**Circular blade for a workshop cold saw**

**Who it is for and why**
- Fabricators and machine shops that cut solid mild steel bar to length.
- They want square, cool faces that go to the next job without a second cut, and a blade they can have sharpened instead of replacing it.

**The work**
- Solid mild steel, 40 to 50 mm wide in the vice and up to 85 mm deep.
- The saw turns at 30 rpm and feeds down at 100 mm/min, under a flood of water-based coolant.

**The saw it must fit**
- Spindle spigot for a 32 mm H7 bore.
- Clamping flanges 100 mm across.
- Two or four drive pins of 12 mm, evenly spaced on a 64 mm circle.
- Guard room for a blade up to 350 mm across.
- Up to 250 N m at the spindle before the drive trips.

**Targets**
- Slot no wider than 2.5 mm, to save stock.
- Cut face square within 0.3 mm over 50 mm.
- Carries the full spindle torque without permanent damage, even if one tooth catches.
- At least 20 sharpenings, and still cuts the deepest section after the last.

**Business**
- 3,000 blades a year, within a catalogue of many other sizes.
- Factory cost of 170 dollars or less.
- Choice of processes and suppliers is open.

**Design reasoning**

**How large the disc must be**

The flanges set the reach. They are 100 mm across, so a blade of diameter D cuts (D − 100) / 2 deep before a flange meets the bar. An 85 mm section that is 50 mm wide needs about 87 mm, because the rim is curved and its lowest point must pass the bottom face by 2 mm.

Sharpening takes some of that reach. I allow 0.3 mm of radius each time, or 6 mm over 20 sharpenings. A 275 mm blade starts with 87.5 mm of reach and ends with 81.5, which is too little. A 300 mm blade starts with 100 and ends with 94.

A 350 mm blade would also fit the guard. But its web would stand 125 mm out from the flanges instead of 100, and it needs 36% more steel and side grinding. I choose 300 mm.

**What the cut asks of it**

At 30 rpm the rim runs at π × 0.3 × 30 = 28 m/min. That speed suits high-speed steel in mild steel.

The main alternative is a tough steel body with brazed carbide tips. Carbide earns its price at much higher rim speeds, and every tip needs a seat and a braze. Each tip also limits how often the blade can be sharpened. A solid disc of high-speed steel M2 can have its whole tooth form reground on a smaller circle, so I make the blade in one piece.

**Ninety teeth**

With 90 teeth the pitch is π × 300 / 90 = 10.5 mm. A 40 mm bar then spans nearly four pitches and a 50 mm bar nearly five. Sixty teeth would give a pitch of 15.7 mm, with only two or three teeth in the smaller bar and a rougher entry.

More teeth cost gullet space. Each tooth advances 100 / (30 × 90) = 0.037 mm. I use alternate high and low teeth, so a high tooth takes two advances in the middle of the slot. Across 50 mm that chip has a side area of 0.074 × 50 = 3.7 mm². A full circle of the gullet's 2.5 mm radius holds about 20 mm², five times as much, and a curled chip needs that room. With 180 teeth and gullets of half the radius, the ratio drops below three, and there are twice as many teeth to grind.

**Two millimetres at the rim**

I take 3,500 N/mm² as the cutting pressure for such thin chips. Five teeth in a slot 2 mm wide need 3,500 × 2 × 0.037 × 5 = 1,300 N, or 195 N m at the spindle. I add about 500 N of feed force, which lies in the plane of the disc.

A 2.5 mm rim would be stiffer, but it would need about 243 N m, right at the drive's limit, and any wobble would push the slot past 2.5 mm. A 1.6 mm rim would have half the bending stiffness of a 2 mm one. I settle on 2.0 mm.

**Splitting the chip**

A chip as wide as the slot tends to jam in it. So 45 high teeth have both corners chamfered at 45 degrees, which leaves a middle edge of 0.67 mm. The 45 square teeth between them stand 0.2 mm lower. At that level a high tooth has cut a groove about 1 mm wide, and the square tooth takes about 0.5 mm in each corner. The 0.2 mm step is well above the 0.037 mm advance, so the square tooth never reaches the groove's floor.

**The tooth itself**

The face has 18 degrees of hook and the land behind the edge has 12 degrees of clearance, which leaves a 60 degree wedge of steel. The land is 1.5 mm long. Behind it a curved back falls away and runs smoothly into the next gullet, with no sharp root for a crack to start from.

Level with the gullet's centre, 2.2 mm below the tip, a high tooth is about 4 mm thick. At 260 N a tooth, bending there is 260 × 2.2 / (2 × 4² / 6) = 107 N/mm². If one tooth catches the full 250 N m, it sees 1,670 N and about 690 N/mm² at that level. Hardened M2 yields above 2,000 N/mm² and carries that statically, but nearer the edge the tooth is thinner and the chamfers narrow it, so a caught tooth can still chip there.

**Sides that do not rub**

Teeth bent outward would widen the slot, but they would have to be bent before hardening, and grinding the sides true would take the bend off again. Instead the sides are ground hollow. The disc is 2.0 mm thick at the tips and 1.7 mm beside the hub, so the web clears the slot and coolant can follow it in. The taper is slight: after 6 mm of radius has been ground away, the rim is still 1.98 mm thick.

**A hub ground in the same sweep**

The hub is flat over 110 mm, which gives the flanges 5 mm to spare all round. A hub at the full 2 mm would be the obvious choice, but the wheel would have to stop short of it and the hub would need its own finishing. To hold the cost, I let the wheel that hollows each side run on across the centre. The hub comes out 1.6 mm thick, 0.05 mm a side below the web, with a 2.5 mm radius from the wheel's corner in place of a sharp step.

The price is a thinner section at the flange's edge, with about half the bending stiffness of a 2 mm one, and a hub that won't seat flanges larger than 110 mm.

**Centring and driving**

The bore is 32 H7, since a blade that runs off centre loads some teeth more than others. Four drive holes of 12.5 mm on the 64 mm circle accept either two or four pins, with 0.5 mm of play. If friction gives nothing and two pins take 250 N m, each bears 250 / (2 × 0.032) = 3,900 N. On 12 × 1.6 mm that is 203 N/mm², or 407 if the play leaves one pin to take it all, still low for hardened M2.

**Making 3,000 a year**

A blanking die for one size in a large catalogue would not pay at this volume. The blanks are laser-cut from annealed 2.5 mm sheet, with 0.3 mm of stock left in the bore and round the teeth. The drive holes are cut to size, because their play absorbs small movement in hardening.

After hardening and tempering come the grinding steps:
- **Bore:** ground to H7 after hardening, which would move a finished bore.
- **Sides:** one profile of flat hub, blend and straight taper. The sheet leaves 0.25 mm a side to remove at the tips and 0.45 mm at the hub, which has to cover bow and scale; the first hardened blanks must show whether thicker sheet is needed.
- **Teeth:** face, land, back and gullet ground as one outline, which removes the laser's heated skin. The 2.5 mm gullet radius leaves room for the wheel.
- **Chamfers:** plane facets, ground with the head swivelled.

Last comes a titanium nitride film on the band outside a 180 mm circle, against wear and chips welding on. The centre is masked, so the film can't alter the bore or the seat. Coating must stay cooler than tempering, or the teeth soften.

Nothing is bought in except the sheet.

**Fitting it to the saw**

1. Isolate the saw, open the guard, take off the centre bolt and loose flange, and clean the spindle, flanges and hub.
2. Put the blade on the flange's pins, with the front teeth pointing down.
3. Slide both onto the spigot and run in the centre bolt.
4. Turn the blade back against the pins to take up the play, then tighten.
5. Close the guard.

**Check against the brief**

- **Fit to spigot, pins and flanges:** met, with a 32 H7 bore, 12.5 mm holes on 64 mm and a 110 mm flat.
- **Guard room:** met, at 300 mm against 350.
- **85 mm depth after 20 sharpenings:** met on reach, with 94 mm left against about 87 needed. The 0.3 mm per sharpening is to be tested; (100 − 87) / 20 allows about 0.6.
- **Slot up to 2.5 mm:** 2.0 mm at the tips leaves 0.5 mm for wobble. Side run-out after hardening is to be tested, with 0.15 mm as the aim.
- **Full torque:** met for static load at the pins. One caught tooth stays open, since it is weakest close to its edge: the stress there must be worked out, then tested, with less hook if it is too high.
- **Square within 0.3 mm:** to be tested. The disc is flexible: I estimate that 100 N sideways at the rim moves it about 2 mm, and 15 N the whole 0.3 mm, so flatness after hardening and clean flanges matter. The side force in a cut must be measured before release, and the hub, web and rim thickened if it is higher.
- **Cost of 170 dollars:** not costed, and quotes are needed before release. Laser blanks, hub and web hollowed in one sweep, and 90 teeth instead of 180 serve it.

Two weak spots remain. Hard M2 can crack if the bar shifts in the vice, so the buyer must be asked whether it grips both sides of the cut. And the first sharpening removes the film from the tooth faces and backs, leaving it only on the sides, so wear after that must be tested and recoating priced.

design.py (build123d, millimetres) builds the pieces and their assembly, and ends with product, the parts list, where each made piece names the folder of its shop programs. Its other words: bodies: what moves as one, the first standing still; order: each copy with the way it comes from, and how far; show: about six seconds of the product at work; stands: false if it is held, hung or bolted down; mounted: what a wall, door or bench holds; spins: how it spins; part_of: the larger machine; yearly: how many are made in a year; spec: the ratings, loads, sizes and flows of such a product.

FILE: design.py
from math import acos, cos, degrees, hypot, radians, sin, sqrt

from build123d import *


BLADE_D = 300
THICKNESS = 2  # at the tips
BORE_D = 32  # saw bore 32 H7
PIN_HOLES, PIN_HOLE_D, PIN_CIRCLE = 4, 12.5, 64  # cold saw drive pattern 4/12/64, with play on pins to 12
PIN_ANGLE = 15  # first drive hole, from +x
HUB_D = 110  # seats flanges of 100
HUB_THICKNESS = 1.6  # not the full thickness, since the wheel that hollows a side runs on over the hub
HOLLOW = 0.15  # side clearance beside the hub
BLEND_R = 2.5  # the wheel's corner, at the hub's edge

TEETH = 90
TOOTH_ANGLE = 87.5  # first chamfered tooth, from +x
TOOTH_DEPTH = 4.7
GULLET_R = 2.5
HOOK = 18
CLEARANCE = 12  # of the land
LAND = 1.5  # ground flat behind each edge
BACK_ANGLE = 22  # fall of the curved back where it leaves the land
DROP = 0.2  # triple-chip form: the square teeth stand under the chamfered ones
MIDDLE_EDGE = THICKNESS / 3  # left between the two chamfers
CHAMFER_ANGLE = 45
CHAMFER_RELIEF = 16  # fall of the chamfers behind the tip
CHAMFER_LENGTH = 7  # from ahead of the tip to past the back

CUTTING_FORCE, FEED_FORCE = 1300, 500  # newtons, five teeth in mild steel
RPM = 30  # 28 m/min, for mild steel

TIP_R = BLADE_D / 2
HUB_R = HUB_D / 2
TIP_Z = THICKNESS / 2
HUB_Z = HUB_THICKNESS / 2
HUB_STEP = TIP_Z - HOLLOW - HUB_Z
PITCH = 360 / TEETH
CHAMFERED = range(0, TEETH, 2)


def heading(n, angle=0):
    """Direction at an angle to the radius through the tip of tooth n."""
    return Vector(1, 0).rotate(Axis.Z, TOOTH_ANGLE + n * PITCH + angle)


def hub_blend():
    """Radial section of the hub's edge, from the flat seat up to the tapered side."""
    return CenterArc((HUB_R, HUB_Z + BLEND_R), BLEND_R, -90, degrees(acos(1 - HUB_STEP / BLEND_R)))


def tooth_face(n):
    """Tip and foot of the hooked face, and the centre of the gullet ahead of it."""
    r = TIP_R if n % TEETH in CHAMFERED else TIP_R - DROP
    gullet_circle = TIP_R - TOOTH_DEPTH + GULLET_R
    aside = r * sin(radians(HOOK)) - GULLET_R
    length = r * cos(radians(HOOK)) - sqrt(gullet_circle**2 - aside**2)
    tip = heading(n) * r
    foot = tip - heading(n, -HOOK) * length
    return tip, foot, foot + heading(n, -HOOK - 90) * GULLET_R


def tooth_back(n):
    """Crest, heel and radius of the curved back, which blends into the next gullet."""
    crest = tooth_face(n)[0] + heading(n, CLEARANCE + 90) * LAND
    gullet = tooth_face(n + 1)[2]
    inward, span = -heading(n, BACK_ANGLE), gullet - crest
    radius = (span.length**2 - GULLET_R**2) / (2 * (span.dot(inward) + GULLET_R))
    return crest, gullet + (inward * radius - span).normalized() * GULLET_R, radius


def chamfer_plane(n):
    """Cross-section just ahead of tooth n: x outward, z back along its chamfers."""
    tip = tooth_face(n)[0]
    return Plane(tip, heading(n, CHAMFER_RELIEF), heading(n, CHAMFER_RELIEF + 90)).offset(-1)


def make_blade():
    with BuildPart() as blade:
        # Disc with a flat hub and hollow-ground sides
        with BuildSketch(Plane.XZ):
            with BuildLine():
                blend = hub_blend()
                Polyline(blend @ 1, (TIP_R, TIP_Z), (TIP_R, 0), (0, 0), (0, HUB_Z), blend @ 0)
            make_face()
            mirror(about=Plane.XZ)  # the rear side is like the front
        revolve(axis=Axis.Z)

        # Teeth: hooked face, land, curved back, round gullet
        with BuildSketch():
            with BuildLine():
                for n in range(TEETH):
                    tip, foot, _ = tooth_face(n)
                    crest, heel, radius = tooth_back(n)
                    Polyline(foot, tip, crest)
                    RadiusArc(crest, heel, -radius)
                    RadiusArc(heel, tooth_face(n + 1)[1], GULLET_R)
            make_face()
        extrude(amount=THICKNESS, both=True, mode=Mode.INTERSECT)

        # Both corners come off every second tooth
        with BuildSketch(*[chamfer_plane(n) for n in CHAMFERED]):
            with Locations(Location((0, MIDDLE_EDGE / 2), -CHAMFER_ANGLE)):
                Rectangle(2 * THICKNESS, THICKNESS, align=(Align.CENTER, Align.MIN))
            mirror(about=Plane.XZ)  # front chamfer
        extrude(amount=CHAMFER_LENGTH, mode=Mode.SUBTRACT)

        # Bore and drive holes
        Hole(BORE_D / 2)
        with PolarLocations(PIN_CIRCLE / 2, PIN_HOLES, PIN_ANGLE):
            Hole(PIN_HOLE_D / 2)
    return blade.part


if __name__ == "__main__":
    assembly = Compound(children=[
        Location((0, 0, TIP_R), (90, 0, 0)) * make_blade(),  # Blade-1
    ])

cutting_tip = min((tooth_face(n)[0] for n in CHAMFERED), key=lambda tip: tip.Y)
product = {
    "name": f"HSS circular cold saw blade {BLADE_D} x {THICKNESS} x {BORE_D}, {TEETH} teeth",
    "yearly": 3000,
    "part_of": "circular cold saw",
    # The film covers only the band outside a circle of 180; the centre is bare steel
    "pieces": {"Blade": {"folder": "blade", "material": "high-speed steel M2",
                         "finish": "#b8902e pvd titanium nitride"}},
    "bodies": {"blade": ["Blade-1"]},
    "stands": False,
    "mounted": ["Blade-1"],  # clamped between the saw's spindle and flange, and turns with them
    "spins": {"axis": [0, 1, 0], "at": [0, 0, TIP_R]},  # driven by the flange's pins, not spinning free
    "order": [{"put": ["Blade-1"]}],
    "show": [{"move": {"spin": 3 * 360}, "seconds": 3 * 60 / RPM, "steady": True}],
    "spec": {
        "size": [BLADE_D, THICKNESS, BLADE_D],
        "grams": 1000,  # M2 weighs 8.16 g/cm3
        "mates": [["Blade-1", f"saw bore {BORE_D}"], ["Blade-1", f"PCD {PIN_CIRCLE}"]],
        "loads": [{"on": "Blade-1", "newtons": round(hypot(CUTTING_FORCE, FEED_FORCE)),
                   "way": list(Vector(CUTTING_FORCE, 0, FEED_FORCE).normalized()),
                   "at": [cutting_tip.X, 0, TIP_R + cutting_tip.Y]}],
    },
}
